**Hand-over note: single axis for bench builders**

I visited a firm that equips college labs and small workshops with test and assembly benches. They want a ball screw linear module from our catalogue, sold without a motor, that goes onto their benches unaltered. With similar buyers I expect 1,200 a year.

**Work**
- 210 mm stroke, lying flat, with 30 kg on the carriage.
- 300 N push at the load face, and 200 mm/s with the motor at 3,000 rpm.
- Returns to a position within 0.02 mm. Lasts 1,000 km.
- They fit a 100 W servo: 0.32 N m, and three times that if it runs into a stop. Students will do that, and nothing may break.

**What it must fit**
- Bench: M5 threads in two rows 30 mm apart, three per row at 100 mm pitch. The foot is 60 mm wide and lies against a fence 5 mm high on one side.
- Load plates: four M5 on 74 x 30 mm, 48 mm above the bench.
- Motor adapters: 28 H8 pilot, with four M4 at 45° and four M3 at 30° from the level, all on a 40 mm circle. Shaft 6 h7, its tip 25 mm behind the motor face. The motor is 40 mm square and must clear the bench.
- Controller: two end-of-travel signals and one home signal, adjustable along the stroke, for inputs of 5 to 24 V. They make their own cables.

**Limits**
- 410 mm long without motor, 125 mm wide over everything, 3.2 kg.
- Dry rooms with dust, and chips falling from above. Greasing must not need dismantling.

**Money**
Factory cost should stay under 250 euros.

**Our means**
We have turning, milling, grinding, sheet metal and assembly in house, and a small moulding shop. Regular suppliers do heat treatment, plating, castings, forgings, extrusions, springs, gears, bearings and electrical parts.

---

**1. What the loads come to**

Three cases matter:
- The payload presses down with 294 N.
- The 300 N push acts at the load face, above the screw, and tilts the slider.
- A servo stalled against a stop gives 0.96 N m. On a 5 mm lead at 90 % efficiency, less 14 N of nut drag, that is about 1,070 N along the axis.

The stall sizes the ends of the frame.

**2. One steel channel as frame and guide**

The 60 mm foot and the 48 mm load height decide the layout.
- Two size 9 miniature rails beside the screw lose. With carriages 20 wide and a nut of 22, they need 62 mm.
- A size 15 rail under the screw loses too. A guide of 24, a nut of 22 and an 8 mm plate stack to 54 mm.

So the screw runs along a U-shaped rail, 60 x 21.5, with a ball track in each wall. One steel block runs between the walls and is also the nut. This saves a nut housing and a second set of guides, which the cost aim needs.

The block measures 82 mm over its bumpers and the bearing retainer takes 4. With 210 of stroke that makes 296, so the rail is 300 long and leaves 214 between stops.

The lowest 8 mm of each rail side is a ground datum for the fence. The end housings stand 0.5 above the bench and 0.25 inside the rail's sides, so only the rail touches.

**3. Lead 5, between speed and push**

| Lead | Speed at 3,000 rpm | Push at 0.32 N m, less drag |
|---|---|---|
| 4 | 200 mm/s, no margin | ample |
| 5 | 250 mm/s | 362 - 24 = 338 N |
| 6 | 300 mm/s | about 280 N, too little |

The drag is an estimate: 14 N in the nut, 10 N in guide and lips.

The screw is 12 mm in diameter, with 2.5 mm balls on a 12.5 mm circle. Its axis lies 23 above the bench, so a 40 mm square motor clears by 3.

**4. No play, to hold 0.02 mm**

- **Guide:** thirty 4 mm balls a side, in pointed-arch tracks that touch each ball at four places, with 0.003 mm of preload. The 300 N push, 25 mm above the screw, tilts the block with 7.5 N m. Spread over the 39 mm of uncrowned track, that is a pair of forces of 288 N, 26 mm apart.
- **Nut:** the same kind of groove with a light preload, and 2.7 loaded turns. Moulded deflectors lift the balls into a return hole under the screw.
- **Thrust bearings:** a matched, preloaded pair of angular contact bearings, 8 x 22 x 7. A deep groove bearing would bring its own axial play.
- **Far end:** a 686 bearing in a straight bore, free to slide as the screw warms.

Bracket and end plate have 0.15 mm of float on their dowels. They are tightened with the block run up to them, so the nut centres each bearing.

**5. Running into a stop**

Polyurethane bumpers land in pairs on the bearing retainer and on the end plate. At the motor end the force closes within the retainer, because the bearing pushes it one way and the bumpers the other.

At the far end the screw pushes the bracket off the rail, 22.5 above the bracket's lower edge. The M3 screws sit 4 and 16.5 above that edge. Each upper one takes 1,070 x 22.5 / 34.9 = 690 N, or 137 MPa on 5.03 mm²; class 8.8 yields at 640. The 6 mm shaft end sees 16 x 960 / (π x 6³) = 23 MPa in shear, where even soft shaft steel bears about 200.

Both sums are for a steady push. Arriving at 250 mm/s, 30 kg brings another 0.94 J, and motor and screw add theirs. The peak force must be worked out before release.

A finger fits between rail and cover, and the block would crush it against a stop with the same 1,070 N. Our manual must therefore demand a guard round the travel, with a switch that stops the servo when the guard opens. The bench builder would fit it, because its shape depends on the bench and the load.

**6. Chips and grease**

Bellows lose on length. Folded to a sixth of 210 mm at both ends, they would add 70 mm and pass the 410 limit. A flat cover fits instead. The carriage passes under it with a sunken floor and carries the load on two ledges outside it. Wipers at both ends of the block clean the ball tracks.

A nipple faces an 8 mm hole in the end plate, so a grease gun reaches it with the cover on. Grooves in the end cap share the grease between the nut and both guide circuits.

Left open, the coupling pocket would let in chips from above, and fingers there and at its sides. A hood of 1 mm steel closes it. Two screws hold it, so that it comes off to tighten the coupling. Its sides end 6 above the bench, to clear the fence, and that gap is 22 away from the largest coupling the pocket takes; ISO 13857 asks for 10.

**7. Signals on one side only**

Three slotted photo sensors work from 5 to 24 V without contact. Many inductive switches need 10 V. The sensors slide along a slotted strip on one wall. Sensors on both sides would make the module 133 mm wide.

They are set at x = 41, 61 and 239, which leaves 174 mm between limits. Slid to 25 and 259, the limits free the full 210 and keep 2 mm to brake at each end. The buyer's plugs fit the sensor pins, so the module brings no cables of its own.

The sensors' slots open upwards and would catch chips. A roof of 1 mm steel, screwed to bracket and end plate, reaches 5 past the slots on the carriage's side and 8 on the outside. Sensors laid on their sides would need other holders and a level flag blade. At the far stop the carriage comes within 14.5 of the roof's arm, so the travel guard must keep fingers out there too.

**8. Materials under 3.2 kg**

The rail alone weighs about 1.45 kg (185 cm³ of steel). Carriage, bracket and end plate are therefore aluminium 6061; in steel they would add about 0.8 kg and break the limit.

**Making, at 1,200 a year**
- **Rail, C45:** milled, induction hardened along the tracks, then ground. The threads stay in soft steel.
- **Screw:** turned from shaft that is already hard, so no quench bends it after the groove is cut. The groove is lapped.
- **Block, 16MnCr5:** milled and bored, case hardened, tracks ground, nut groove lapped.
- **Bracket, end plate, carriage:** milled from bar. This volume doesn't repay casting tools and the machining that castings still need.
- **Retainer, collar, lock nut:** milled or turned steel.
- **End caps, inserts, deflectors (acetal); seals, bumpers (TPU):** moulded, at two to four per module. The seals are wound off the core that forms their tooth.
- **Sensor holders, nut plates, flag, seal plates, hood, sensor roof:** laser cut, and bent where needed.
- **Cover and sensor strip:** sawn from aluminium extrusions.
- **Retaining wires, lock pad:** bent from stainless spring wire; parted off brass rod.
- **Bought:** bearings, balls, sensors, nipple, dowels, screws.

**Assembly**
1. Load the nut balls round a sleeve and seat the deflectors.
2. Fit caps, wires, seals and bumpers, then spring in the guide balls.
3. Wind in the screw, which pushes out the sleeve. Fit the support bearing and its clip.
4. Press the dowels into the rail and slide in block and screw.
5. Fit the bracket with its bearings. Run the block up to it and tighten through the holes in the motor face.
6. Slip on the collar, hold the screw by its flats and tighten the lock nut.
7. Fit the end plate in the same way, then the carriage.
8. Add strip, sensors, flag, sensor roof and hood. The cover goes on after the rail is bolted to the bench.

**Check against the brief**

| Target | Verdict |
|---|---|
| 210 mm stroke | met once the limits are slid out; 214 between stops |
| 30 kg, 300 N | push 338 N by calculation, enough if the thrust bearings, not counted, drag less than 38 N; both to be tested |
| 200 mm/s | met, 250 at 3,000 rpm |
| 0.02 mm | to be tested |
| 1,000 km | to be tested, in dust; with an estimated screw rating of 3.4 kN, (3,400/300)³ million turns x 5 mm = 7,280 km; guide and thrust bearings still to be rated |
| Stall at a stop | bracket screws and shaft end hold a steady stall by calculation, the impact isn't worked out; bearings, nut, end caps and bumpers to be tested |
| Bench, load and motor interfaces | met if the fence lies on the side away from the sensors, which we must ask; otherwise bracket and end plate need the roof's threads on their other side |
| Signals | met for inputs that accept a sinking (NPN) output; if the buyer's don't, PNP sensors must go in |
| 410 x 125 mm | met, 369.5 x 109.5 |
| 3.2 kg | estimated 2.85, to be weighed |
| Chips from above | met over screw, guide, coupling pocket and sensor slots, but for a gap of 1.5 between carriage and sensor roof |
| Greasing | met, through the end plate |
| 250 euros | not costed; the combined block and nut, bar stock and bent sheet serve it, but shop times and quotes must show it |

**Weak spots still open**
- The sides are open between rail and cover, and the sensors stand outside it. Drifting dust gets in. The end seals clear the screw by 0.2 mm. A plain bore would leave its groove open, 1 mm deep, so each seal has a tooth that follows the groove across the same gap. Fine dust still passes; lips that touch would be cut by the spanner flats, which the seal reaches at the motor end. If the dust test shows wear, the flats must make way for such lips.
- A small chip that drops between carriage and sensor roof can slide down the flag into a slot and give a false signal. A brush along the roof's edge should close that gap.
- At the motor end the bumpers may squash only 2 mm before the seal meets the retainer's screw heads. Countersunk screws would free more.
- About 7 N pressed on the middle of the cover brings it down onto the carriage, which needs glide strips there.
- Braking 30 kg from the full 250 mm/s within 2 mm takes about 470 N for the load alone, so it uses the servo's peak torque. The buyer must be asked to slow down ahead of the limits.
- The lapped grooves need graded balls to reach their preload; the parts list has yet to name the grades.
- Stood upright, the load can drive the screw backwards, so the motor then needs a brake.

**Left to the bench builder**

The model that follows doesn't have the travel guard. The servo must not run without it, and our manual must say so. The buyer hasn't yet agreed to build it; if he won't, we must design one.

design.py (build123d, millimetres) builds the pieces and their assembly, and ends with product, the parts list, where each made piece names the folder of its shop programs. Its other words: bodies: what moves as one, the first standing still; joins: how the copies of a body hold; joints: a tree, each at 0 in the pose drawn; stops: copies that meet at the end of a range; couples: gears, screws, belts and cables; order: each copy with the way it comes from, and how far; show: about six seconds of the product at work; beside: lies by the product; carries: the load of its use; yearly: how many are made in a year; spec: the ratings, loads, sizes and flows of such a product; tools: tool points with their payload. Part 1 of 2:

FILE: design.py
"""Ball screw linear module, 60 class: steel U-rail 300 long, 12 x 5 screw, cover option"""

import functools
from math import acos, atan2, copysign, cos, degrees, dist, hypot, pi, radians, sin, sqrt, tan

from build123d import *


# Threads and drills
PITCH = {2.5: 0.45, 3: 0.5, 4: 0.7, 5: 0.8}
CLEARANCE = {2.5: 2.9, 3: 3.4, 4: 4.5, 5: 5.5}
drill_point = 118
mouth = 0.4  # chamfer at the mouth of tapped holes and seats
edge_break = 0.3

# Screw heads: diameter, height and key
CAP_HEAD = {2.5: (4.5, 2.5, 2), 3: (5.5, 3, 2.5), 5: (8.5, 5, 4)}  # ISO 4762
BUTTON_HEAD = {2.5: (4.7, 1.4, 1.5), 3: (5.7, 1.65, 2)}  # ISO 7380
CSK_HEAD = {2.5: 4.7, 3: 5.5}  # ISO 7046
csk_rim = 0.2

# Rail: x runs from its motor end, z from its underside
rail_length = 300
rail_width = 60
rail_height = 21.5
channel_width = 43
channel_fillet = 1.5
channel_lead_in = 0.6  # at both ends
rail_floor = 7
datum_height = 8  # the lower band of each side is a datum face
wall_setback = 0.5
wall_y = rail_width / 2 - wall_setback
shoulder_width, shoulder_angle, shoulder_fillet = 4.5, 20, 1.5
foot_chamfer = 1
base_relief_width, base_relief_depth = 18, 0.4
base_hole_pitch, base_hole_rows = 100, 30  # for M5 cap screws, ISO 4762
base_cbore_d, base_cbore_depth = 9.5, 4.7
base_holes = [(rail_length / 2 + i * base_hole_pitch, s * base_hole_rows / 2) for i in (-1, 0, 1) for s in (-1, 1)]
side_hole_pitch, side_hole_z = 200, 15
side_thread_depth = 3.3  # the drill stops in the soft core, 2 behind the raceway
side_hole_x = [(rail_length + s * side_hole_pitch) / 2 for s in (-1, 1)]
end_screw_y, end_screw_z = 26, (4.5, 17)
end_thread_depth = 8
end_screws = [(s * end_screw_y, z) for s in (-1, 1) for z in end_screw_z]
dowel_d, dowel_length, dowel_proud = 3, 10, 4
dowel_drill, dowel_seat = 2.8, 2.98  # pressed into the rail
dowel_slip = 3.3  # bracket and end plate float 0.15 each way on them, so that the screw centres both on the nut
dowels = [(s * end_screw_y, sum(end_screw_z) / 2) for s in (-1, 1)]

# Guide: one ball circuit a side
guide_ball = 4
guide_balls = 30  # in each circuit
race_y, race_z = 20.9, 16.5
# Gothic arches in rail and block: each ball bears at four points, at 45 degrees, without play
race_r = 2.08  # of each flank, 0.52 of the ball
race_preload = 0.003  # the balls are graded so much larger than their room
race_gauge_r = (guide_ball - race_preload) / 2
race_offset = (race_r - race_gauge_r) * cos(radians(45))
race_lead_in, race_lead_in_length = 0.35, 2  # the rail's raceways open at their ends for balls and lips
race_crown, race_crown_length = 0.015, 6  # the block's raceways are crowned, so that a ball takes its load gradually
race_ease, race_ease_length = 0.2, 2  # and open to lie just under the turns
oil_groove_d, oil_groove_y = 1.6, 19.45  # relief between the block's flanks
trench_width, trench_y = 1, 23.7  # relief for the retaining wire
turn_r = 3.5
return_y = race_y - 2 * turn_r
return_d, return_lead_in = 4.3, 0.2
guide_gap = 0.08  # between the balls, spread round the circuit

# Ball screw 12 x 5, right-handed
axis_z = 23
screw_d = 12
lead = 5
nut_ball = 2.5
nut_balls, nut_gap = 52, 0.06
ball_circle_r = 6.25
# Gothic arch, in a plane through the axis. Across the helix a ball of the nominal size bears at four points with a light preload; graded balls take up the scatter.
arch_r, arch_offset = 1.35, 0.067
seam_depth = 0.25  # the fine line along the middle of the screw's land
drive_d, drive_length = 6, 9.5  # 6 h7, for a clamping coupling
lock_thread_d, lock_thread_pitch, lock_thread_length = 8, 1, 8
journal_d = 8  # for 708 bearings
neck_d = 9.8
tail_d, tail_neck_d = 6, 8  # for a 686 bearing
clip_groove_d, clip_groove_width = 5, 0.8  # for an E-clip DIN 6799
screw_tip_x, groove_start_x, groove_end_x, tail_x, screw_end_x = -33.5, 4, 301, 303, 310.5
flats_af, flats_from, flats_to = 9, 5.5, 12
flats_lean = 35
centre_d = 2.5

# Bearings
thrust_od, thrust_width, thrust_ring_d = 22, 7, 12.5
thrust_back_d, thrust_front_d = 17.6, 20  # the outer ring's bore at its broad and its narrow face
thrust_face_x = -1
thrust_back_x = thrust_face_x - 2 * thrust_width
tail_od, tail_width, tail_ring_d = 13, 5, 8.2
retainer_width, retainer_bottom, retainer_top, retainer_corner = 32, 7.5, 35, 4
retainer_gap = 0.7  # its spigot clamps the narrowest matched pair before its plate meets the bracket
retainer_top_x, retainer_bore = 4, 14
spigot_d = thrust_od - 0.1
retainer_screws = [(s * y, z) for s in (-1, 1) for y, z in ((9.5, 10.5), (12.5, 30))]  # the bumpers land on the flat between them
retainer_thread_depth = 8
collar_d, collar_bore, collar_length = 11.5, 8.03, 3
lock_nut_d, lock_nut_length = 14, 5.5
lock_slot_width, lock_slot_depth, lock_slot_corner = 3, 1, 0.8
lock_nut_x = thrust_back_x - collar_length
lock_nut_turn = 35
pad_d, pad_length = 2.4, 1

# Motor bracket and end plate share one outline
housing_width, housing_bottom, housing_top = 59.5, 0.5, 44.5
housing_chamfer = 2.5
bracket_length = 58.5
bearing_wall, motor_wall, bracket_flange = 17.5, 9.5, 12.5
window_width, window_corner, window_chamfer = 41, 3.5, 0.7
bracket_floor_z, bracket_floor_width = 10, 39
side_window_top = 34.5
shaft_hole_d = 14
pilot_d, pilot_depth = 28, 10  # 28 H8 for the motor flange
motor_circle, motor_thread_depth = 40, 6  # 4 x M4 and 4 x M3 on PCD 40
motor_patterns = ((4, 45), (3, 30))  # thread, and angle from the level
key_hole_d = 4.2
plate_thickness, plate_flange = 11, 5
plate_notch_y, plate_notch_top, plate_notch_corner = 22, 21, 3.5
grease_hole_d = 8
spring_washer_d, spring_washer_t = 5.6, 1  # DIN 7980, drawn pressed flat and without its split

# Block: x runs from its middle
block_x = 135.5
block_length = 51
block_width, block_top_width = 40.6, 37.4
block_bottom, block_step_z, block_top = 8, 26, 33
block_chamfer, block_step_fillet = 1.5, 0.75
top_relief_width, top_relief_depth = 20, 0.4
block_hole_pitch = 30
block_thread_depth = 7
nut_bore, nut_length, nut_cbore = 13, 23, 15.4
nut_return_r, nut_channel_d, nut_turn_r = 10.25, 2.8, 1.6
tangent_run = sqrt(nut_return_r**2 - ball_circle_r**2)
pickup_angle = 540 - degrees(acos(ball_circle_r / nut_return_r))  # from the top of the screw, at the block's middle
pickup_x = lead * pickup_angle / 360
lead_slope = lead / (2 * pi * ball_circle_r)
pickup_rise = 0.2  # the balls leave at the lead angle, and go on so much further along the screw until they are clear of its flank
run_x = pickup_x + pickup_rise
notch_width, notch_start = 5.8, 1.5
notch_floor_x = pickup_x - nut_ball / 2 - 0.1
deflector_head, deflector_play = 5, 0.1
deflector_length = block_length / 2 - notch_floor_x  # its stem reaches the end cap, which traps it on the notch's floor
deflector_bore, deflector_bore_depth = 2.6, 12  # the stem leads grease to the nut
jet_d, jet_offset = 1, 0.75  # it meters the nut's share, beside the balls' track
tongue_r, tongue_start, tongue_length, tongue_width, tongue_x = 5.3, 2.7, 3.3, 1, 1.35

# End caps, seals and what they carry
cap_length, cap_width, cap_top, cap_corner = 8.5, 41, 32, 3
cap_bore, cap_floor, scoop_r, scoop_start = 13.4, 2, 1.85, 2.4
low_core_z, high_core, side_core = 10.9, (-13.7, 28.3), (10.6, 22.4)
core_slots = [((0, low_core_z), 36, 2.8), (high_core, 9, 3.6)]  # middle, length and width of what is cored out
side_cores = [(s * side_core[0], side_core[1]) for s in (-1, 1)]
core_pins = {2: [(6.6, 29.6), (-6.6, 29.6)], 2.8: [(16.6, 28.3), *side_cores, (7.4, 15.6), (-7.4, 15.6)]}  # by diameter
draft = 1
insert_height, insert_grip = 6, 0.04  # each insert is so much larger than its seat in the cap, and is pressed in
cap_screw_y, cap_screw_z, cap_thread_depth = 16.4, 23.5, 4
cap_screw_hole = 3
peg_y, peg_z, peg_d, peg_length = 15, 11, 2.58, 3  # two pegs line the turns up with the return holes, and hold the cap until it is screwed
peg_hole_d, peg_hole_depth = 2.5, 3.5
port_y, port_z = 11.5, 28
port_thread_length = 8  # M4
grease_way_width, grease_way_depth = 1.6, 1
grease_branch_y, grease_branch_z = 9, 9.8  # where the two branches turn up to the return holes
seal_thickness, seal_width, seal_bottom = 2, 41.6, 8
seal_bore, seal_notch_d = 12.4, 7  # it scrapes the screw across a gap
lip_thickness, lip_squeeze = 0.5, 0.1  # thin wipers in the raceways
seal_plate_sheet, seal_plate_inset = 0.46, 0.7  # the steel that the seal is moulded on
seal_key_d, seal_head_d, seal_head_height = 1.5, 2.5, 0.8  # the polyurethane runs through the plate and forms a head behind it
seal_keys = [*[(y, low_core_z) for y in (-16, -6, 6, 16)], high_core, *side_cores]  # the heads stand in the cap's cored pockets
seal_recess_d = 5.2  # the screws bear on the steel, their heads under the seal's face
seal_x = block_length / 2 + cap_length
bumper_y, bumper_z, bumper_d, bumper_length, bumper_fillet = 12, 17.5, 7, 5, 1.2
stem_d, barb_d, barb_length = 3, 3.7, 2.5  # the barb snaps in behind the seal plate
barb_room_d, barb_room_depth = 4.2, 3
wire_d, wire_y, wire_bend_r, wire_leg, wire_hook = 0.5, 23.2, 0.75, 4, 1.8
wire_slot_width, wire_slot_depth = 0.8, 0.65
nipple_af, nipple_length = 5.5, 7

# Carriage
carriage_length, carriage_width = 53, 86
carriage_top, carriage_floor_z, skirt_bottom = 48, 43, 23
ledge_width, skirt_width = 10, 12
floor_break_length = 56  # the chamfer on the floor's ends stops where the cutter would meet the ledges
carriage_under_z = 32.3  # two lands that locate it on the block
load_pitch_x, load_pitch_y, load_thread_depth = 30, 74, 8  # 4 x M5 for the load
small_pitch_x, small_pitch_y, small_thread_depth = 46, 25, 6
carriage_cbore_depth = 5.3
end_hole_y, end_hole_z, end_hole_depth = 38.5, 42, 4
flag_x, flag_screw_pitch, flag_screw_z, flag_thread_depth = -10, 10, 34, 6

# Sensor gear
sheet = 2.66
bend_r = 1.5
plate_corner = 1.5
strip_length, strip_thickness, strip_height = 296, 5.3, 8.8
strip_back, strip_lip, strip_slot, strip_opening = 1.4, 0.8, 6.5, 3  # T-slot
strip_access_d = 5.2
strip_csk_d = CSK_HEAD[2.5] + 2 * csk_rim  # the heads lie flush, so that the nut plates pass
strip_face_y = wall_y + strip_thickness
nut_plate_length, nut_plate_height = 15, 6
holder_screw_pitch, holder_width, holder_foot_width = 9, 17, 10  # a 1.5 mm key passes beside the sensor's fork
holder_top, holder_neck_z, holder_reach_y = 19, 10, 66.5
sensor_y, sensor_z = 52, 3.5
sensors = [(41, 180), (61, 0), (239, 0)]  # place along the rail, and turn: limit, home, limit; at 25 and 259 the limits free 210 of stroke
sensor_ear_pitch, sensor_span, sensor_ear_height, sensor_hole = 19, 26.2, 7, 3.2  # as EE-SX671
sensor_width, sensor_height, sensor_slot, sensor_slot_depth = 13.4, 15.5, 5, 9
sensor_fork, sensor_body = 6.2, 13.4
pin_pitch, pin_length, pin_root, pin_width, pin_thickness = 2.54, 6.4, 2, 1.6, 0.4
pins_x = sensor_body - sensor_fork / 2
flag_sheet, flag_top, flag_jog_z, flag_bottom = 1.52, 38, 28, 13
flag_length = 24  # it keeps each limit shaded up to the stop, and 2 beyond
flag_jog_angle = 45
flag_jog = sensor_y - carriage_width / 2 - flag_sheet / 2
flag_blade_z = flag_jog_z - flag_jog / tan(radians(flag_jog_angle))

# Cover
cover_length, cover_width, cover_thickness = 321, 62, 2
cover_hole_inset, cover_hole_rows, cover_thread_depth = 3.5, 24, 6
cover_hole_x = [rail_length + plate_thickness - cover_length + cover_hole_inset, rail_length + plate_thickness - cover_hole_inset]
cover_groove_y, cover_groove_pitch, cover_groove_width, cover_groove_depth = 8.5, 2, 0.9, 0.3
cover_laid_at, cover_laid_turn = (126.3, -102.4), 0.9
cover_screws_at, cover_screws_apart = (180, strip_face_y + 4), 8

# Hood over the coupling pocket, and roof over the sensors' slots
guard_sheet = 1
hood_x, hood_width, hood_bottom = (-58, -10.5), 62, 6  # from the motor's face to the cover, and above the fence
hood_screw_x, hood_screw_y = motor_wall / 2 - bracket_length, 22
roof_inner, roof_outer, roof_top, roof_lip_bottom = 44.5, 62.5, 41, 35  # beside the carriage and above the flag
roof_arm, roof_tab_bottom, roof_screw_z = 10, 25, 29.5  # a key passes under the lip

# Stroke, from where the block stands
bumper_x = seal_x + seal_thickness + bumper_length
to_motor_stop = retainer_top_x - (block_x - bumper_x)
to_far_stop = rail_length - (block_x + bumper_x)

BELOW = (Align.CENTER, Align.CENTER, Align.MAX)
ABOVE = (Align.CENTER, Align.CENTER, Align.MIN)
BOTH_ENDS = (Rot(0, 0, 0), Rot(0, 0, 180))


def mirrored(points):
    """A whole outline from its right half."""
    return points + [(-u, v) for u, v in reversed(points) if u]


def on_circle(d, angle):
    """Four places (y, z) round the screw, at this angle above and below the level."""
    return [(s * d / 2 * cos(radians(angle)), axis_z + t * d / 2 * sin(radians(angle))) for s in (-1, 1) for t in (-1, 1)]


def facing(normal, places):
    """Planes for holes in a face with this outward normal."""
    return [Plane(origin=p, z_dir=normal) for p in places]


def turned(profile):
    """A solid of revolution about z from points (r, z)."""
    with BuildPart() as part:
        with BuildSketch(Plane.XZ):
            Polygon(*profile, align=None)
        revolve(axis=Axis.Z)
    return part.part


def point_length(d):
    return d / 2 / tan(radians(drill_point / 2))


def drilled_depth(d, depth):
    """The tap drill goes two pitches deeper than the thread."""
    return depth + 2 * PITCH[d]


def tapped_hole(d, depth):
    """Cutter for a blind thread under z = 0."""
    core, bottom = d - PITCH[d], drilled_depth(d, depth)
    return turned([(0, 0), (d / 2 + mouth, 0), (d / 2, -mouth), (d / 2, -depth), (core / 2, -depth), (core / 2, -bottom), (0, -bottom - point_length(core))])


def dowel_hole(d, depth):
    """Cutter for a blind reamed hole under z = 0; the drill goes 1 deeper."""
    r, core = d / 2, dowel_drill
    return turned([(0, 0), (r + mouth, 0), (r, -mouth), (r, -depth), (core / 2, -depth), (core / 2, -depth - 1), (0, -depth - 1 - point_length(core))])


def plain_hole(d, depth):
    """Cutter for a blind drilled hole under z = 0."""
    r = d / 2
    return turned([(0, 0), (r + edge_break, 0), (r, -edge_break), (r, -depth), (0, -depth - point_length(d))])


def bored_hole(d, depth, lead_in=mouth):
    """Cutter for a plain hole with a chamfered mouth under z = 0."""
    return turned([(0, 0), (d / 2 + lead_in, 0), (d / 2, -lead_in), (d / 2, -depth), (0, -depth)])


def turns_of(section, first, last):
    """Cutters for a helical groove about z, a turn each, lying on +x at every whole lead."""
    with BuildPart() as turn:
        sweep(section, Edge.make_helix(lead, lead, ball_circle_r), is_frenet=True)
    return [Pos(0, 0, k * lead) * turn.part for k in range(first, last)]


def ball_groove(side, gap=0):
    """The section of the ball groove, or that far inside it. side: -1 in the screw, 1 in the nut."""
    r = arch_r - gap
    flank = r - arch_offset
    slant = r * sin(pi / 4) - arch_offset
    depth = sqrt(r**2 - arch_offset**2) - arch_offset
    back = ball_circle_r - side * arch_offset
    with BuildSketch(Plane.XZ) as section:
        with BuildLine():
            for s in (-1, 1):
                ThreePointArc((back, s * flank), (ball_circle_r + side * slant, s * slant), (ball_circle_r + side * depth, 0))
            Line((back, -flank), (back, flank))
        make_face()
    return section.sketch


def seam():
    """The section of the line on the screw's land, a V of 60 degrees."""
    root, half = screw_d / 2 - seam_depth, 2 * seam_depth * tan(radians(30))
    with BuildSketch(Plane.XZ) as section:
        Polygon((root, 0), (root + 2 * seam_depth, -half), (root + 2 * seam_depth, half), align=None)
    return section.sketch


def raceway(bottom, stations):
    """Cutter for the gothic raceway on +y: what its two flanks' circles share. bottom: 1 in the rail, -1 in the block. stations: (x, how far it is opened there)."""
    flank = turned([(0, stations[0][0]), *[(race_r + opened, x) for x, opened in stations], (0, stations[-1][0])])
    with BuildPart() as race:
        for s, mode in ((1, Mode.ADD), (-1, Mode.INTERSECT)):
            with Locations(Plane(origin=(0, race_y - bottom * race_offset, race_z + s * race_offset), x_dir=(0, 0, s), z_dir=(1, 0, 0))):
                add(flank, mode=mode)
    return race.part


def from_both_ends(length, stations):
    """Stations along a raceway, about its middle, from those at one end: (distance from the end, opening)."""
    return sorted((s * (length / 2 - x), opened) for x, opened in stations for s in (-1, 1))


rail_race = from_both_ends(rail_length, [(0, race_lead_in), (race_lead_in_length, 0)])
block_race = from_both_ends(block_length, [(0, race_ease), (race_ease_length, race_crown), (race_crown_length, 0)])


def channel_mouth():
    """Cutter for the channel's lead-in at the end x = 0, its walls at 45 degrees."""
    y, run = channel_width / 2 + channel_lead_in, 2 * channel_fillet
    with BuildPart() as mouth_cutter:
        with BuildSketch(Plane.XY.offset(rail_floor)):
            Polygon((-run, -y - run), (run, run - y), (run, y - run), (-run, y + run), align=None)
        extrude(amount=rail_height)
        fillet([e for e in mouth_cutter.edges().group_by(Axis.Z)[0] if abs(e.center().Y) > 1], channel_fillet)
    return mouth_cutter.part


@functools.cache
def make_rail():
    half, slope = rail_width / 2, shoulder_width * tan(radians(shoulder_angle))
    with BuildPart() as rail:
        with BuildSketch(Plane.YZ) as section:
            Polygon(*mirrored([
                (0, base_relief_depth), (base_relief_width / 2, base_relief_depth), (base_relief_width / 2, 0),
                (half - foot_chamfer, 0), (half, foot_chamfer), (half, datum_height), (wall_y, datum_height),
                (wall_y, rail_height - slope), (wall_y - shoulder_width, rail_height),
                (channel_width / 2 + edge_break, rail_height), (channel_width / 2, rail_height - edge_break), (channel_width / 2, rail_floor)]), align=None)
            fillet([v for v in section.vertices() if abs(v.Y - rail_floor) < 0.01], channel_fillet)
            fillet([v for v in section.vertices() if abs(v.Y - rail_height + slope) < 0.01], shoulder_fillet)
            with Locations((0, race_z)):
                Rectangle(2 * trench_y, trench_width, mode=Mode.SUBTRACT)
        extrude(amount=rail_length)
        with Locations((rail_length / 2, 0, 0)), Locations(*BOTH_ENDS):
            add(raceway(1, rail_race), mode=Mode.SUBTRACT)
            with Locations((-rail_length / 2, 0, 0)):
                add(channel_mouth(), mode=Mode.SUBTRACT)
        with Locations(*[(x, y, rail_floor) for x, y in base_holes]):
            CounterBoreHole(CLEARANCE[5] / 2, base_cbore_d / 2, base_cbore_depth, rail_floor)
        for s in (-1, 1):
            with Locations(*facing((0, s, 0), [(x, s * wall_y, side_hole_z) for x in side_hole_x])):
                add(tapped_hole(2.5, side_thread_depth), mode=Mode.SUBTRACT)
        for s, x in ((-1, 0), (1, rail_length)):
            with Locations(*facing((s, 0, 0), [(x, y, z) for y, z in end_screws])):
                add(tapped_hole(3, end_thread_depth), mode=Mode.SUBTRACT)
            with Locations(*facing((s, 0, 0), [(x, y, z) for y, z in dowels])):
                add(dowel_hole(dowel_seat, dowel_length - dowel_proud), mode=Mode.SUBTRACT)
    return rail.part


housing_outline = mirrored([
    (housing_width / 2 - foot_chamfer, housing_bottom), (housing_width / 2, housing_bottom + foot_chamfer),
    (housing_width / 2, housing_top - housing_chamfer), (housing_width / 2 - housing_chamfer, housing_top)])
window_x = (motor_wall - bracket_length, -bearing_wall)


@functools.cache
def make_motor_bracket():
    """x = 0 is its face on the rail."""
    face_x = -bracket_length
    with BuildPart() as bracket:
        with BuildSketch(Plane.YZ):
            Polygon(*housing_outline, align=None)
        extrude(amount=-bracket_length)
        chamfer(bracket.faces().sort_by(Axis.X)[0].edges(), window_chamfer)
        chamfer(bracket.faces().sort_by(Axis.X)[-1].edges(), edge_break)
        # Coupling pocket, open to the top
        with BuildSketch(Plane.XY.offset(bracket_floor_z)):
            with Locations((sum(window_x) / 2, 0)):
                RectangleRounded(window_x[1] - window_x[0], window_width, window_corner)
        extrude(amount=housing_top, mode=Mode.SUBTRACT)
        chamfer(bracket.faces().sort_by(Axis.Z)[-1].inner_wires()[0].edges(), window_chamfer)
        # Side windows, open to the bottom
        for s in (-1, 1):
            with BuildSketch(Plane.XZ.offset(s * bracket_floor_width / 2)):
                with Locations(((window_x[0] - bracket_flange) / 2, 0)):
                    RectangleRounded(-bracket_flange - window_x[0], 2 * side_window_top, window_corner)
            extrude(amount=s * housing_width, mode=Mode.SUBTRACT)
        # Rail side: bearing seat, retainer, screws and dowels
        with Locations(*facing((1, 0, 0), [(0, 0, axis_z)])):
            add(bored_hole(thrust_od, -thrust_back_x), mode=Mode.SUBTRACT)
            Cylinder(shaft_hole_d / 2, bearing_wall, align=BELOW, mode=Mode.SUBTRACT)
        with Locations(*facing((1, 0, 0), [(0, y, z) for y, z in retainer_screws])):
            add(tapped_hole(3, retainer_thread_depth), mode=Mode.SUBTRACT)
        with Locations(*facing((1, 0, 0), [(0, y, z) for y, z in end_screws])):
            Cylinder(CLEARANCE[3] / 2, bracket_flange, align=BELOW, mode=Mode.SUBTRACT)
        with Locations(*facing((1, 0, 0), [(0, y, z) for y, z in dowels])):
            add(plain_hole(dowel_slip, dowel_proud + 1), mode=Mode.SUBTRACT)
        # Motor face: pilot, two bolt patterns, and key holes in line with the screws
        with Locations(*facing((-1, 0, 0), [(face_x, 0, axis_z)])):
            add(bored_hole(pilot_d, pilot_depth), mode=Mode.SUBTRACT)
        for d, angle in motor_patterns:
            with Locations(*facing((-1, 0, 0), [(face_x, y, z) for y, z in on_circle(motor_circle, angle)])):
                add(tapped_hole(d, motor_thread_depth), mode=Mode.SUBTRACT)
        with Locations(*facing((-1, 0, 0), [(face_x, y, z) for y, z in end_screws])):
            add(bored_hole(key_hole_d, motor_wall, edge_break), mode=Mode.SUBTRACT)
        # Sensor roof at the side; cover and hood on top
        with Locations(*facing((0, 1, 0), [(-roof_arm / 2, housing_width / 2, roof_screw_z)])):
            add(tapped_hole(3, cover_thread_depth), mode=Mode.SUBTRACT)
        with Locations(*[(x, s * y, housing_top) for x, y in ((cover_hole_x[0], cover_hole_rows / 2), (hood_screw_x, hood_screw_y)) for s in (-1, 1)]):
            add(tapped_hole(3, cover_thread_depth), mode=Mode.SUBTRACT)
    return bracket.part


@functools.cache
def make_end_plate():
    """x = 0 is its face on the rail."""
    with BuildPart() as plate:
        with BuildSketch(Plane.YZ):
            Polygon(*housing_outline, align=None)
        extrude(amount=plate_thickness)
        chamfer(plate.faces().filter_by(Axis.X).edges(), edge_break)
        # Notches for the screw heads
        with BuildSketch(Plane.YZ.offset(plate_flange)):
            with Locations((-housing_width / 2, 0), (housing_width / 2, 0)):
                RectangleRounded(housing_width - 2 * plate_notch_y, 2 * plate_notch_top, plate_notch_corner)
        extrude(amount=plate_thickness, mode=Mode.SUBTRACT)
        with Locations(*facing((-1, 0, 0), [(0, 0, axis_z)])):
            add(bored_hole(tail_od, plate_thickness), mode=Mode.SUBTRACT)
        with Locations(*facing((-1, 0, 0), [(0, port_y, port_z)])):
            add(bored_hole(grease_hole_d, plate_thickness, edge_break), mode=Mode.SUBTRACT)
        with Locations(*facing((-1, 0, 0), [(0, y, z) for y, z in end_screws])):
            Hole(CLEARANCE[3] / 2)
        with Locations(*facing((-1, 0, 0), [(0, y, z) for y, z in dowels])):
            add(bored_hole(dowel_slip, plate_thickness, edge_break), mode=Mode.SUBTRACT)
        with Locations(*facing((0, 1, 0), [(roof_arm / 2, housing_width / 2, roof_screw_z)])):
            add(tapped_hole(3, cover_thread_depth), mode=Mode.SUBTRACT)
        with Locations(*[(cover_hole_x[1] - rail_length, s * cover_hole_rows / 2, housing_top) for s in (-1, 1)]):
            add(tapped_hole(3, cover_thread_depth), mode=Mode.SUBTRACT)
    return plate.part


lock_thread_x = screw_tip_x + drive_length
groove_chamfer = (screw_d - neck_d) / 2
# The screw's two ends, as (radius, x), from the tip inward
drive_end = [
    (drive_d / 2 - mouth, screw_tip_x), (drive_d / 2, screw_tip_x + mouth), (drive_d / 2, lock_thread_x),
    (lock_thread_d / 2 - 0.6, lock_thread_x), (lock_thread_d / 2, lock_thread_x + 0.6), (journal_d / 2, thrust_face_x),
    (neck_d / 2, thrust_face_x), (neck_d / 2, groove_start_x), (screw_d / 2, groove_start_x + groove_chamfer)]
tail_end = [
    (tail_d / 2 - mouth, screw_end_x), (tail_d / 2, screw_end_x - mouth), (tail_d / 2, tail_x), (tail_neck_d / 2, tail_x),
    (tail_neck_d / 2, groove_end_x), (neck_d / 2, groove_end_x), (screw_d / 2, groove_end_x - groove_chamfer)]
centre_depth = centre_d / 2 / tan(radians(30))
# The groove passes the top of the screw at the block's middle; the flats lie square to the screw's own x
groove_phase = (block_x + lead * flats_lean / 360) % lead


@functools.cache
def make_ball_screw():
    """Along z, which counts as x does on the rail."""
    with BuildPart() as screw:
        with BuildSketch(Plane.XZ):
            Polygon((0, screw_tip_x + centre_depth), (centre_d / 2, screw_tip_x), *drive_end, *reversed(tail_end),
                    (centre_d / 2, screw_end_x), (0, screw_end_x - centre_depth), align=None)
            with Locations((clip_groove_d / 2, tail_x + tail_width)):
                Rectangle(tail_d, clip_groove_width, align=Align.MIN, mode=Mode.SUBTRACT)
        revolve(axis=Axis.Z)
        with Locations((0, 0, groove_phase)):
            add(turns_of(ball_groove(-1), 0, groove_end_x // lead + 1), mode=Mode.SUBTRACT)
            with Locations((0, 0, -lead / 2)):
                add(turns_of(seam(), 1, groove_end_x // lead + 1), mode=Mode.SUBTRACT)
        with Locations(*[(s * (flats_af + screw_d) / 2, 0, flats_from) for s in (-1, 1)]):
            Box(screw_d, screw_d, flats_to - flats_from, align=ABOVE, mode=Mode.SUBTRACT)
    return screw.part


@functools.cache
def make_bearing_retainer():
    """Along z, which counts as x does on the rail."""
    with BuildPart() as retainer:
        with BuildSketch(Plane.XY.offset(retainer_gap)):
            with Locations((0, (retainer_bottom + retainer_top) / 2 - axis_z)):
                RectangleRounded(retainer_width, retainer_top - retainer_bottom, retainer_corner)
        extrude(amount=retainer_top_x - retainer_gap)
        with Locations((0, 0, thrust_face_x)):
            Cylinder(spigot_d / 2, retainer_gap - thrust_face_x, align=ABOVE)
        chamfer(retainer.faces().sort_by(Axis.Z)[0].edges(), edge_break)
        Hole(retainer_bore / 2)
        with Locations(*[(y, z - axis_z) for y, z in retainer_screws]):
            Hole(CLEARANCE[3] / 2)
    return retainer.part


@functools.cache
def make_collar():
    with BuildPart() as collar:
        Cylinder(collar_d / 2, collar_length, align=ABOVE)
        Hole(collar_bore / 2)
        chamfer(collar.edges().filter_by(GeomType.CIRCLE), edge_break)
    return collar.part


@functools.cache
def make_lock_nut():
    """Bears on z = 0; the set screw comes from +x."""
    with BuildPart() as nut:
        Cylinder(lock_nut_d / 2, lock_nut_length, align=ABOVE)
        chamfer(nut.edges().filter_by(GeomType.CIRCLE), mouth)
        Hole(lock_thread_d / 2)
        chamfer(nut.edges().filter_by(GeomType.CIRCLE).group_by(SortBy.RADIUS)[0], edge_break)
        with BuildSketch():
            with PolarLocations(lock_nut_d / 2, 4, 45):
                RectangleRounded(2 * lock_slot_depth, lock_slot_width, lock_slot_corner)
        extrude(amount=lock_nut_length, mode=Mode.SUBTRACT)
        with Locations(*facing((1, 0, 0), [(0, 0, lock_nut_length / 2)])):
            Cylinder(3 / 2, lock_nut_d, align=ABOVE, mode=Mode.SUBTRACT)
    return nut.part


@functools.cache
def make_lock_pad():
    with BuildPart() as pad:
        Cylinder(pad_d / 2, pad_length, align=ABOVE)
    return pad.part


# Where the balls leave the screw at the +x end of the nut: x points away from the screw, y along their run, z along the block
pickup_way = Vector(0, -sin(radians(pickup_angle)), cos(radians(pickup_angle)))
pickup = Plane(origin=(notch_floor_x, 0, axis_z), x_dir=pickup_way, z_dir=(1, 0, 0))
block_outline = mirrored([
    (block_width / 2 - block_chamfer, block_bottom), (block_width / 2, block_bottom + block_chamfer),
    (block_width / 2, block_step_z), (block_top_width / 2, block_step_z),
    (block_top_width / 2, block_top - edge_break), (block_top_width / 2 - edge_break, block_top),
    (top_relief_width / 2, block_top), (top_relief_width / 2, block_top - top_relief_depth)])


def notch_outline(width):
    with BuildSketch() as outline:
        SlotCenterPoint((ball_circle_r, (notch_start + tangent_run) / 2), (ball_circle_r, tangent_run), width)
    return outline.sketch


@functools.cache
def make_block():
    half = block_length / 2
    with BuildPart() as block:
        with BuildSketch(Plane.YZ) as section:
            Polygon(*block_outline, align=None)
            fillet([v for v in section.vertices() if dist((abs(v.X), v.Y), (block_top_width / 2, block_step_z)) < 0.01], block_step_fillet)
            with Locations((oil_groove_y, race_z), (-oil_groove_y, race_z)):
                Circle(oil_groove_d / 2, mode=Mode.SUBTRACT)
            with Locations((0, axis_z)):
                Circle(nut_bore / 2, mode=Mode.SUBTRACT)
            with Locations((0, axis_z - nut_return_r)):
                Circle(nut_channel_d / 2, mode=Mode.SUBTRACT)
        extrude(amount=half, both=True)
        with Locations(*BOTH_ENDS):
            add(raceway(-1, block_race), mode=Mode.SUBTRACT)
        for s in (-1, 1):
            with Locations(*facing((s, 0, 0), [(s * half, t * return_y, race_z) for t in (-1, 1)])):
                add(bored_hole(return_d, half, return_lead_in), mode=Mode.SUBTRACT)
            with Locations(*facing((s, 0, 0), [(s * half, 0, axis_z)])):
                add(bored_hole(nut_cbore, half - nut_length / 2), mode=Mode.SUBTRACT)
            with Locations(*facing((s, 0, 0), [(s * half, t * cap_screw_y, cap_screw_z) for t in (-1, 1)])):
                add(tapped_hole(2.5, cap_thread_depth), mode=Mode.SUBTRACT)
            with Locations(*facing((s, 0, 0), [(s * half, t * peg_y, peg_z) for t in (-1, 1)])):
                add(plain_hole(peg_hole_d, peg_hole_depth), mode=Mode.SUBTRACT)
        with Locations(Plane(origin=(0, 0, axis_z), x_dir=(0, 0, 1), z_dir=(1, 0, 0))):
            add(turns_of(ball_groove(1), -3, 3), mode=Mode.SUBTRACT)
        for end in BOTH_ENDS:
            extrude(end * pickup.location * notch_outline(notch_width), amount=half, mode=Mode.SUBTRACT)
        with Locations((0, 0, block_top)), GridLocations(block_hole_pitch, block_hole_pitch, 2, 2):
            add(tapped_hole(5, block_thread_depth), mode=Mode.SUBTRACT)
    return block.part


def deflector_channel():
    """The balls' way through a deflector: along the tangent, at first at the lead angle, then a quarter turn into the return hole."""
    turn_z, turn_y = run_x - notch_floor_x - nut_turn_r, tangent_run - nut_turn_r
    with BuildSketch(Plane.XZ.offset(-turn_y)) as section:
        with Locations((ball_circle_r, turn_z)):
            Rectangle(nut_channel_d, nut_turn_r, align=(Align.CENTER, Align.MIN))
        with Locations((ball_circle_r, turn_z + nut_turn_r)):
            Circle(nut_channel_d / 2)
    with BuildPart() as channel:
        extrude(section.sketch, amount=turn_y - pickup_rise / lead_slope)
        extrude(channel.faces().sort_by(Axis.Y)[0], amount=notch_width, dir=(0, -1, -lead_slope))
        revolve(section.sketch, Axis((0, turn_y, turn_z), (-1, 0, 0)), 90)
    return channel.part


@functools.cache
def make_deflector():
    """The screw's axis is z; z = 0 lies on the floor of the notch."""
    with BuildPart() as deflector:
        extrude(notch_outline(notch_width - deflector_play), amount=deflector_head, taper=draft / 2)
        Hole(nut_bore / 2)
        # A hollow stem in line with the return hole reaches the end cap
        with BuildSketch(Plane.XY.offset(deflector_head)):
            with Locations((ball_circle_r, tangent_run)):
                Circle(notch_width / 2 - deflector_play - 0.05)
        extrude(amount=deflector_length - deflector_head, taper=draft / 2)
        with BuildSketch(Plane.XY.offset(deflector_length)):
            with Locations((ball_circle_r, tangent_run)):
                Circle(deflector_bore / 2)
        extrude(amount=-deflector_bore_depth, taper=draft / 2, mode=Mode.SUBTRACT)
        with Locations((ball_circle_r + jet_offset, tangent_run)):
            Hole(jet_d / 2)
        # The tongue reaches into the screw's groove and lifts the balls out
        with BuildSketch(Plane.XY.offset(tongue_x)):
            with Locations((ball_circle_r - nut_channel_d / 2, tongue_start)):
                Rectangle(tongue_width, tongue_length, align=(Align.MAX, Align.MIN))
            Circle(tongue_r, mode=Mode.SUBTRACT)
        extrude(amount=tongue_width)
        add(deflector_channel(), mode=Mode.SUBTRACT)
    return deflector.part


# Caps and seals are drawn flat: x across the rail, y up from the base, z outward from the block
turn_y = race_y - turn_r


def ball_turns():
    """Cutters for both turns in an end cap, with the seats of their inserts."""
    with BuildPart() as turns:
        for s in (-1, 1):
            with BuildSketch() as section:
                with Locations((s * turn_y, race_z)):
                    Rectangle(turn_r, insert_height, align=(Align.MIN, Align.CENTER))
                with Locations((s * turn_y + turn_r, race_z)):
                    Circle(return_d / 2)
            revolve(axis=Axis((s * turn_y, 0, 0), (0, -1, 0)), revolution_arc=180)
        # The scoops in the raceways end in a narrow land
        with Locations(*[(s * (race_y + turn_r / 2), race_z) for s in (-1, 1)]):
            Box(turn_r + 1, insert_height - 2, scoop_start, align=ABOVE)
    return turns.part


def grease_way():
    """Cutter for the grease grooves. One leads from the port to the deflector's stem, under the screw.
    There the grease divides in three: down the stem to the nut, and along two equal branches to the guide's turns."""
    split = (0, axis_z - nut_return_r)
    branch = [split, (0, grease_branch_z), (grease_branch_y, grease_branch_z), (return_y, race_z)]
    with BuildPart() as way:
        with BuildSketch():
            with BuildLine():
                arc = CenterArc((0, axis_z), nut_return_r, 0, -90)
            SlotArc(arc, grease_way_width)
            for a, b in [(arc @ 0, (port_y, port_z)), *[((s * p[0], p[1]), (s * q[0], q[1])) for s in (-1, 1) for p, q in zip(branch, branch[1:])]]:
                SlotCenterPoint((Vector(a) + Vector(b)) / 2, b, grease_way_width)
        extrude(amount=grease_way_depth)
    return way.part


def wire_seat():
    """Cutter under z = 0 for a wire's leg and its hook; the wire's back lies at x = 0."""
    inner, outer, floor = wire_slot_width / 2 - wire_leg, -wire_slot_width / 2 - wire_leg, -wire_hook - wire_slot_depth
    with BuildPart() as seat:
        with BuildSketch(Plane.XZ) as section:
            Polygon((0, 0), (outer, 0), (outer, floor), (inner, floor), (inner, -wire_slot_depth), (0, -wire_slot_depth), align=None)
            fillet(section.vertices().sort_by_distance((inner, -wire_slot_depth))[0], wire_bend_r - wire_d / 2)
        extrude(amount=wire_slot_width / 2, both=True)
    return seat.part


def seal_outline(inset):
    """The outline of the seal, or that far inside it: round the screw, and notched for the nipple."""
    with BuildSketch() as outline:
        with Locations((0, (seal_bottom + cap_top) / 2)):
            RectangleRounded(seal_width - 2 * inset, cap_top - seal_bottom - 2 * inset, cap_corner - inset)
        with Locations((0, axis_z)):
            Circle(seal_bore / 2 + inset, mode=Mode.SUBTRACT)
        with Locations((port_y, port_z + seal_notch_d / 2)):
            SlotCenterToCenter(seal_notch_d, seal_notch_d + 2 * inset, 90, mode=Mode.SUBTRACT)
        with Locations((bumper_y, bumper_z), (-bumper_y, bumper_z)):
            Circle(stem_d / 2, mode=Mode.SUBTRACT)
    return outline.sketch


@functools.cache
def make_end_cap():
    outer = Plane.XY.offset(cap_length)
    with BuildPart() as cap:
        with BuildSketch():
            with Locations((0, (block_bottom + cap_top) / 2)):
                RectangleRounded(cap_width, cap_top - block_bottom, cap_corner)
        extrude(amount=cap_length, taper=draft)
        with BuildSketch():
            with Locations((race_y - 1, race_z), (1 - race_y, race_z)):
                SlotCenterToCenter(2, 2 * scoop_r)
        extrude(amount=cap_length, taper=draft / 2)
        with BuildSketch(outer):
            with Locations((0, axis_z)):
                Circle(cap_bore / 2)
            with Locations(*[(s * cap_screw_y, cap_screw_z) for s in (-1, 1)]):
                Circle(cap_screw_hole / 2)
        extrude(amount=-cap_length, taper=draft, mode=Mode.SUBTRACT)
        # Cored out from the seal's side
        with BuildSketch(outer):
            for middle, length, width in core_slots:
                with Locations(middle):
                    SlotOverall(length, width)
            for d, places in core_pins.items():
                with Locations(*places):
                    Circle(d / 2)
        extrude(amount=cap_floor - cap_length, taper=draft, mode=Mode.SUBTRACT)
        with Locations((port_y, port_z)):
            Hole(4 / 2)
        with Locations(*[(s * bumper_y, bumper_z, cap_length) for s in (-1, 1)]):
            Cylinder(barb_room_d / 2, barb_room_depth, align=BELOW, mode=Mode.SUBTRACT)
        with Locations((0, race_z, cap_length)), PolarLocations(wire_y, 2):
            add(wire_seat(), mode=Mode.SUBTRACT)
        with Locations((peg_y, peg_z), (-peg_y, peg_z)):
            Cylinder(peg_d / 2, peg_length, align=BELOW)
        chamfer(cap.edges().group_by(Axis.Z)[0], edge_break)
        add(ball_turns(), mode=Mode.SUBTRACT)
        add(grease_way(), mode=Mode.SUBTRACT)
    return cap.part


@functools.cache
def make_return_insert():
    """Half a spool about y; its flat side lies on z = 0."""
    with BuildPart() as insert:
        with BuildSketch() as section:
            Rectangle(turn_r + insert_grip / 2, insert_height + insert_grip, align=(Align.MIN, Align.CENTER))
            chamfer(section.vertices().group_by(Axis.X)[-1], edge_break)
            with Locations((turn_r, 0)):
                Circle(return_d / 2, mode=Mode.SUBTRACT)
        revolve(axis=Axis((0, 0, 0), (0, -1, 0)), revolution_arc=180)
    return insert.part


@functools.cache
def make_seal_plate():
    with BuildPart() as plate:
        extrude(seal_outline(seal_plate_inset), amount=seal_plate_sheet)
        with Locations((cap_screw_y, cap_screw_z), (-cap_screw_y, cap_screw_z)):
            Hole(CLEARANCE[2.5] / 2)
        with Locations(*seal_keys):
            Hole(seal_key_d / 2)
    return plate.part


def seal_lips():
    """Both lips: the section of the rail's raceways, larger by the squeeze."""
    with BuildSketch() as lips:
        for t, mode in ((1, Mode.ADD), (-1, Mode.INTERSECT)):
            with Locations(*[(s * (race_y - race_offset), race_z + t * race_offset) for s in (-1, 1)]):
                Circle(race_r + lip_squeeze, mode=mode)
    return lips.sketch


def screw_tooth():
    """It follows the screw's groove through the seal, across the same gap as the bore."""
    start = seal_x + (seal_thickness - lead) / 2
    turn = turns_of(ball_groove(-1, (seal_bore - screw_d) / 2), 0, 1)[0]
    with BuildPart() as tooth:
        with Locations((0, axis_z, 0)):
            Cylinder(seal_bore, seal_thickness, align=ABOVE)
        add(Pos(0, axis_z, start - seal_x) * Rot(0, 0, 90 + 360 * start / lead) * turn, mode=Mode.INTERSECT)
    return tooth.part


@functools.cache
def make_end_seal():
    with BuildPart() as seal:
        extrude(seal_outline(0), amount=seal_thickness)
        add(screw_tooth())
        with BuildSketch(Plane.XY.offset(seal_thickness)):
            add(seal_lips())
        extrude(amount=-lip_thickness)
        with Locations(*seal_keys):
            Cylinder(seal_head_d / 2, seal_head_height, align=BELOW)
        with Locations(*[(s * cap_screw_y, cap_screw_z, seal_thickness) for s in (-1, 1)]):
            CounterBoreHole(CLEARANCE[2.5] / 2, seal_recess_d / 2, seal_thickness - seal_plate_sheet)
        add(make_seal_plate(), mode=Mode.SUBTRACT)
    return seal.part


@functools.cache
def make_bumper():
    with BuildPart() as bumper:
        Cylinder(bumper_d / 2, bumper_length, align=ABOVE)
        fillet(bumper.faces().sort_by(Axis.Z)[-1].edges(), bumper_fillet)
        Cylinder(stem_d / 2, seal_thickness, align=BELOW)
        with Locations((0, 0, -seal_thickness)):
            Cone(stem_d / 2 - mouth, barb_d / 2, barb_length, align=BELOW)
    return bumper.part


wire_half = seal_x - wire_slot_depth + wire_d / 2


@functools.cache
def make_retaining_wire():
    """Its back lies on the x axis; its legs point to -y and end in hooks."""
    with BuildPart() as wire:
        with BuildLine():
            FilletPolyline(*mirrored([(wire_half - wire_hook, -wire_leg), (wire_half, -wire_leg), (wire_half, 0)]), radius=wire_bend_r)
        with BuildSketch(Plane(origin=(wire_half - wire_hook, -wire_leg, 0), z_dir=(1, 0, 0))):
            Circle(wire_d / 2)
        sweep()
    return wire.part


seat_width = block_top_width + 0.1
flag_screws = [flag_x + s * flag_screw_pitch / 2 for s in (-1, 1)]


@functools.cache
def make_carriage():
    half = carriage_width / 2
    with BuildPart() as carriage:
        with BuildSketch(Plane.YZ):
            Polygon(*mirrored([
                (seat_width / 2, block_top), (seat_width / 2, carriage_under_z), (half - skirt_width, carriage_under_z),
                (half - skirt_width, skirt_bottom), (half, skirt_bottom), (half, carriage_top),
                (half - ledge_width, carriage_top), (half - ledge_width, carriage_floor_z)]), align=None)
        extrude(amount=carriage_length / 2, both=True)
        chamfer(carriage.edges().group_by(Axis.Z)[-1] + carriage.edges().group_by(Axis.Z)[0], edge_break)
        with Locations((0, 0, carriage_floor_z)), GridLocations(carriage_length, 0, 2, 1):
            Box(edge_break * sqrt(2), floor_break_length, edge_break * sqrt(2), rotation=(0, 45, 0), mode=Mode.SUBTRACT)
        with Locations((0, 0, carriage_top)), GridLocations(load_pitch_x, load_pitch_y, 2, 2):
            add(tapped_hole(5, load_thread_depth), mode=Mode.SUBTRACT)
        with Locations((0, 0, carriage_floor_z)):
            with GridLocations(block_hole_pitch, block_hole_pitch, 2, 2):
                add(bored_hole(base_cbore_d, carriage_cbore_depth, edge_break), mode=Mode.SUBTRACT)
                Hole(CLEARANCE[5] / 2)
            with GridLocations(small_pitch_x, small_pitch_y, 2, 2):
                add(tapped_hole(3, small_thread_depth), mode=Mode.SUBTRACT)
        for s in (-1, 1):
            with Locations(*facing((s, 0, 0), [(s * carriage_length / 2, t * end_hole_y, end_hole_z) for t in (-1, 1)])):
                add(tapped_hole(2.5, end_hole_depth), mode=Mode.SUBTRACT)
        with Locations(*facing((0, 1, 0), [(x, half, flag_screw_z) for x in flag_screws])):
            add(tapped_hole(3, flag_thread_depth), mode=Mode.SUBTRACT)
    return carriage.part


def folded(points, thickness):
    """The section of a bent strip about its middle line."""
    with BuildSketch(Plane.YZ) as section:
        with BuildLine():
            FilletPolyline(*points, radius=bend_r + thickness / 2)
        trace(line_width=thickness)
    return section.sketch


@functools.cache
def make_flag():
    y = carriage_width / 2 + flag_sheet / 2
    with BuildPart() as flag:
        extrude(folded([(y, flag_top), (y, flag_jog_z), (sensor_y, flag_blade_z), (sensor_y, flag_bottom)], flag_sheet), amount=flag_length / 2, both=True)
        with Locations(*facing((0, 1, 0), [(x - flag_x, y, flag_screw_z) for x in flag_screws])):
            Hole(CLEARANCE[3] / 2)
    return flag.part


# The sensor rail's section as (out from the wall, up from its middle)
strip_outline = [(v, u) for u, v in mirrored([
    (strip_height / 2, 0), (strip_height / 2, strip_thickness), (strip_opening / 2, strip_thickness),
    (strip_opening / 2, strip_thickness - strip_lip), (strip_slot / 2, strip_thickness - strip_lip), (strip_slot / 2, strip_back)])]


@functools.cache
def make_sensor_rail():
    with BuildPart() as strip:
        with BuildSketch(Plane.YZ):
            Polygon(*strip_outline, align=None)
        extrude(amount=strip_length / 2, both=True)
        with Locations(*facing((0, 1, 0), [(x - rail_length / 2, strip_back, 0) for x in side_hole_x])):
            Cylinder(strip_access_d / 2, strip_thickness, align=ABOVE, mode=Mode.SUBTRACT)
            add(bored_hole(CLEARANCE[2.5], strip_back, (strip_csk_d - CLEARANCE[2.5]) / 2), mode=Mode.SUBTRACT)
    return strip.part


@functools.cache
def make_nut_plate():
    with BuildPart() as plate:
        with BuildSketch():
            RectangleRounded(nut_plate_length, nut_plate_height, plate_corner)
            with GridLocations(holder_screw_pitch, 0, 2, 1):
                Circle(2.5 / 2, mode=Mode.SUBTRACT)
        extrude(amount=sheet)
    return plate.part


@functools.cache
def make_sensor_holder():
    y, z = strip_face_y + sheet / 2, sensor_z - sheet / 2
    with BuildPart() as holder:
        extrude(folded([(y, holder_top), (y, z), (holder_reach_y, z)], sheet), amount=holder_foot_width / 2, both=True)
        with BuildSketch(Plane.XZ.offset(-strip_face_y)):
            with Locations((0, (holder_top + holder_neck_z) / 2)):
                RectangleRounded(holder_width, holder_top - holder_neck_z, plate_corner)
        extrude(amount=-sheet)
        with Locations(*facing((0, 1, 0), [(s * holder_screw_pitch / 2, y, side_hole_z) for s in (-1, 1)])):
            Hole(CLEARANCE[2.5] / 2)
        with Locations(*[(0, sensor_y + s * sensor_ear_pitch / 2, sensor_z) for s in (-1, 1)]):
            Cylinder(2.5 / 2, sheet, align=BELOW, mode=Mode.SUBTRACT)
    return holder.part


cover_grooves = [cover_groove_y + i * cover_groove_pitch for i in range(4)]
cover_outline = mirrored([
    (cover_width / 2, 0), (cover_width / 2, cover_thickness - edge_break), (cover_width / 2 - edge_break, cover_thickness),
    *[(y + s * cover_groove_width / 2, cover_thickness - cover_groove_depth * (s == 0)) for y in reversed(cover_grooves) for s in (1, 0, -1)]])
cover_csk_d = CSK_HEAD[3] + 0.5


@functools.cache
def make_cover():
    with BuildPart() as cover:
        with BuildSketch(Plane.YZ):
            Polygon(*cover_outline, align=None)
        extrude(amount=cover_length / 2, both=True)
        with Locations((0, 0, cover_thickness)), GridLocations(cover_hole_x[1] - cover_hole_x[0], cover_hole_rows, 2, 2):
            CounterSinkHole(CLEARANCE[3] / 2, cover_csk_d / 2, counter_sink_angle=90)
    return cover.part


@functools.cache
def make_hood():
    """x runs from its middle."""
    y, z = (hood_width - guard_sheet) / 2, housing_top + guard_sheet / 2
    with BuildPart() as hood:
        extrude(folded([(y, hood_bottom), (y, z), (-y, z), (-y, hood_bottom)], guard_sheet), amount=(hood_x[1] - hood_x[0]) / 2, both=True)
        with Locations(*[(hood_screw_x - sum(hood_x) / 2, s * hood_screw_y, z) for s in (-1, 1)]):
            Hole(CLEARANCE[3] / 2)
    return hood.part


@functools.cache
def make_sensor_roof():
    """x runs from the rail's middle; the carriage passes between the two arms."""
    y, z, outer = (housing_width + guard_sheet) / 2, roof_top - guard_sheet / 2, roof_outer - guard_sheet / 2
    with BuildPart() as roof:
        extrude(folded([(y, roof_tab_bottom), (y, z), (outer, z), (outer, roof_lip_bottom)], guard_sheet), amount=rail_length / 2 + roof_arm, both=True)
        Box(rail_length, 2 * roof_inner, 4 * roof_top, mode=Mode.SUBTRACT)
        with Locations(*facing((0, 1, 0), [(s * (rail_length + roof_arm) / 2, y, roof_screw_z) for s in (-1, 1)])):
            Hole(CLEARANCE[3] / 2)
    return roof.part


# Bought parts


def hex_socket(af, top, depth):
    with BuildPart() as socket:
        with BuildSketch(Plane.XY.offset(top)):
            RegularPolygon(af / 2, 6, major_radius=False)
        extrude(amount=-depth)
    return socket.part


def cross_recess(span, top):
    with BuildPart() as recess:
        with BuildSketch(Plane.XZ):
            Polygon((-span / 2, top), (-span / 6, top - span / 2), (span / 6, top - span / 2), (span / 2, top), align=None)
        extrude(amount=span / 10, both=True)
        add(recess.part, rotation=(0, 0, 90))
    return recess.part


def shank(d, length):
    return [(0, -length), (0.38 * d, -length), (d / 2, 0.12 * d - length)]


@functools.cache
def make_cap_screw(d, length):
    """ISO 4762."""
    head, height, key = CAP_HEAD[d]
    with BuildPart() as screw:
        add(turned([*shank(d, length), (d / 2, 0), (head / 2, 0), (head / 2, 0.9 * height), (head / 2 - 0.1 * height, height), (0, height)]))
        add(hex_socket(key, height, 0.55 * height), mode=Mode.SUBTRACT)
    return screw.part


@functools.cache
def make_button_screw(d, length):
    """ISO 7380."""
    head, height, key = BUTTON_HEAD[d]
    with BuildPart() as screw:
        with BuildSketch(Plane.XZ):
            with BuildLine():
                Polyline((0.2 * head, height), (0, height), *shank(d, length), (d / 2, 0), (head / 2, 0), (head / 2, 0.15 * height))
                RadiusArc((head / 2, 0.15 * height), (0.2 * head, height), -0.6 * head)
            make_face()
        revolve(axis=Axis.Z)
        add(hex_socket(key, height, 0.6 * height), mode=Mode.SUBTRACT)
    return screw.part


@functools.cache
def make_countersunk_screw(d, length):
    """ISO 7046; z = 0 is the top of the cone."""
    r = CSK_HEAD[d] / 2
    with BuildPart() as screw:
        add(turned([*shank(d, length - csk_rim), (d / 2, d / 2 - r), (r, 0), (r, csk_rim), (0, csk_rim)]))
        add(cross_recess(d, csk_rim), mode=Mode.SUBTRACT)
    return screw.part

@functools.cache
def make_set_screw(d, length):
    """ISO 4026."""
    with BuildPart() as screw:
        add(turned([*shank(d, length), (d / 2, 0), (0, 0)]))
        add(hex_socket(d / 2, 0, 0.4 * d), mode=Mode.SUBTRACT)
    return screw.part


@functools.cache
def make_ring(bore, outside, width):
    with BuildPart() as ring:
        Cylinder(outside / 2, width, align=ABOVE)
        Hole(bore / 2)
    return ring.part


@functools.cache
def make_outer_ring(inner, outside, width):
    """A bearing's outer ring, with its balls and sunken shields."""
    r0, r1 = inner / 2 + 0.05, outside / 2
    rim = r1 - 0.3 * (r1 - r0)
    return turned([(r0, 0.3), (rim, 0.3), (rim, 0), (r1, 0), (r1, width), (rim, width), (rim, width - 0.3), (r0, width - 0.3)])


@functools.cache
def make_thrust_outer_ring():
    """An angular contact bearing's outer ring with its balls and cage; its broad back lies on z = 0."""
    r0, r1, back, front = thrust_ring_d / 2 + 0.05, thrust_od / 2, thrust_back_d / 2, thrust_front_d / 2
    return turned([(r0, 0.8), (back, 0.8), (back, 0), (r1, 0), (r1, thrust_width), (front, thrust_width), (front, thrust_width - 0.8), (r0, thrust_width - 0.8)])


@functools.cache
def make_dowel():
    r = dowel_d / 2
    return turned([(0, 0), (r - 0.3, 0), (r, 0.3), (r, dowel_length - 0.3), (r - 0.3, dowel_length), (0, dowel_length)])


@functools.cache
def make_e_clip():
    """DIN 6799, size 5; open toward +x."""
    with BuildPart() as clip:
        with BuildSketch():
            Circle(11 / 2)
            Circle(clip_groove_d / 2, mode=Mode.SUBTRACT)
            Polygon((0, -2.05), (2.5, -2.05), (6, -3.5), (6, 3.5), (2.5, 2.05), (0, 2.05), align=None, mode=Mode.SUBTRACT)
        extrude(amount=0.7)
    return clip.part


@functools.cache
def make_ball(d):
    with BuildPart() as ball:
        Sphere(d / 2)
    return ball.part


@functools.cache
def make_grease_nipple():
    """M4, with a sprung ball in its mouth."""
    with BuildPart() as nipple:
        with BuildSketch():
            RegularPolygon(nipple_af / 2, 6, major_radius=False)
        extrude(amount=nipple_length - 1)
        add(turned([*shank(4, port_thread_length), (2, 0), (nipple_af / 2, 0), (nipple_af / 2, nipple_length - 1), (2, nipple_length), (0, nipple_length)]))
        Hole(0.8)
        with Locations((0, 0, nipple_length - 1)):
            Sphere(1)
    return nipple.part


@functools.cache
def make_photo_sensor():
    """L-shaped slot sensor. It stands on z = 0; the flag passes along x."""
    with BuildPart() as sensor:
        Box(sensor_fork, sensor_width, sensor_height, align=ABOVE)
        chamfer(sensor.edges().filter_by(Axis.X).group_by(Axis.Z)[-1], 0.6)
        with BuildSketch():
            RectangleRounded(sensor_fork, sensor_span, 0.8)
            with Locations(((sensor_body - sensor_fork) / 2, 0)):
                Rectangle(sensor_body, sensor_width)
            with GridLocations(0, sensor_ear_pitch, 1, 2):
                Circle(sensor_hole / 2, mode=Mode.SUBTRACT)
        extrude(amount=sensor_ear_height)
        # The ears are pierced both ways
        with Locations(*facing((1, 0, 0), [(0, s * sensor_ear_pitch / 2, sensor_ear_height / 2) for s in (-1, 1)])):
            Cylinder(sensor_hole / 2 - 0.1, sensor_fork, mode=Mode.SUBTRACT)
        with Locations((0, 0, sensor_height)):
            Box(sensor_fork, sensor_slot, sensor_slot_depth, align=BELOW, mode=Mode.SUBTRACT)
        with Locations((pins_x, 0, sensor_ear_height / 2)):
            with GridLocations(0, pin_pitch, 1, 4):
                Box(2 * pin_root, pin_width, pin_thickness, mode=Mode.SUBTRACT)
            with GridLocations(0, sensor_width - 1.6, 1, 2):
                Box(3.8, 1.6, 2, align=(Align.MIN, Align.CENTER, Align.CENTER))
    return sensor.part


@functools.cache
def make_sensor_pin():
    """One of the sensor's four terminals; it leaves the housing at x = 0."""
    with BuildPart() as pin:
        with BuildSketch():
            with Locations((-pin_root, 0)):
                Rectangle(pin_root + pin_length, pin_width, align=(Align.MIN, Align.CENTER))
            with Locations((pin_length - pin_width, 0)):
                Circle(pin_width / 4, mode=Mode.SUBTRACT)
        extrude(amount=pin_thickness / 2, both=True)
    return pin.part


# Ball circuits, in the block's coordinates


def steps(length):
    count = round(length / 0.01)
    return [k / count for k in range(count)]


def strung(half_way, turn, pitch, count):
    """Ball centres along a closed way, whose second half is the first one turned over."""
    way = half_way + [turn(*p) for p in reversed(half_way)]
    centres = [way[0]]
    for p in way:
        if len(centres) < count and dist(p, centres[-1]) >= pitch:
            centres.append(p)
    return centres


def guide_circuit():
    half = block_length / 2
    way = [(half * t, race_y, race_z) for t in steps(half)]
    way += [(half + turn_r * sin(pi * t), turn_y + turn_r * cos(pi * t), race_z) for t in steps(pi * turn_r)]
    way += [(half * (1 - t), return_y, race_z) for t in steps(half)]
    return strung(way, lambda x, y, z: (-x, y, z), guide_ball + guide_gap, guide_balls)


def nut_circuit():
    sweep_angle, run, rise = radians(pickup_angle), tangent_run - nut_turn_r, run_x - notch_floor_x
    way = [(pickup_x * t, -ball_circle_r * sin(sweep_angle * t), axis_z + ball_circle_r * cos(sweep_angle * t)) for t in steps(sweep_angle * ball_circle_r)]
    notch = [(run * t, min(rise - pickup_rise + lead_slope * run * t, rise)) for t in steps(run)]
    notch += [(run + nut_turn_r * sin(pi / 2 * t), rise - nut_turn_r * (1 - cos(pi / 2 * t))) for t in steps(nut_turn_r * pi / 2)]
    way += [tuple(pickup.from_local_coords((ball_circle_r, u, h))) for u, h in notch]
    way += [((run_x - nut_turn_r) * (1 - t), 0, axis_z - nut_return_r) for t in steps(run_x - nut_turn_r)]
    return strung(way, lambda x, y, z: (-x, -y, z), nut_ball + nut_gap, nut_balls)


def along(normal, x, y, z, across=None):
    """Places a piece with its z axis along this direction."""
    return Plane(origin=(x, y, z), z_dir=normal, x_dir=across).location


X, Y = Vector(1, 0, 0), Vector(0, 1, 0)
guide_centres = [(s * x, s * y, z) for s in (1, -1) for x, y, z in guide_circuit()]
nut_centres = nut_circuit()

if __name__ == "__main__":
    slide = Pos(block_x, 0, 0)
    ends = [slide * end for end in BOTH_ENDS]
    caps = [end * along(X, block_length / 2, 0, 0, Y) for end in ends]
    seals = [cap * Pos(0, 0, cap_length) for cap in caps]
    shaft = along(X, 0, 0, axis_z, (0, 0, 1)) * Rot(0, 0, flats_lean)
    lock = along(-X, lock_nut_x, 0, axis_z, (0, 0, 1)) * Rot(0, 0, -lock_nut_turn)
    lock_hole = lock * Pos(0, 0, lock_nut_length / 2) * Rot(0, 90, 0)
    thrusts = [shaft * Pos(0, 0, thrust_back_x), shaft * Pos(0, 0, thrust_face_x) * Rot(180, 0, 0)]
    holders = [Pos(x, 0, 0) for x, _ in sensors]
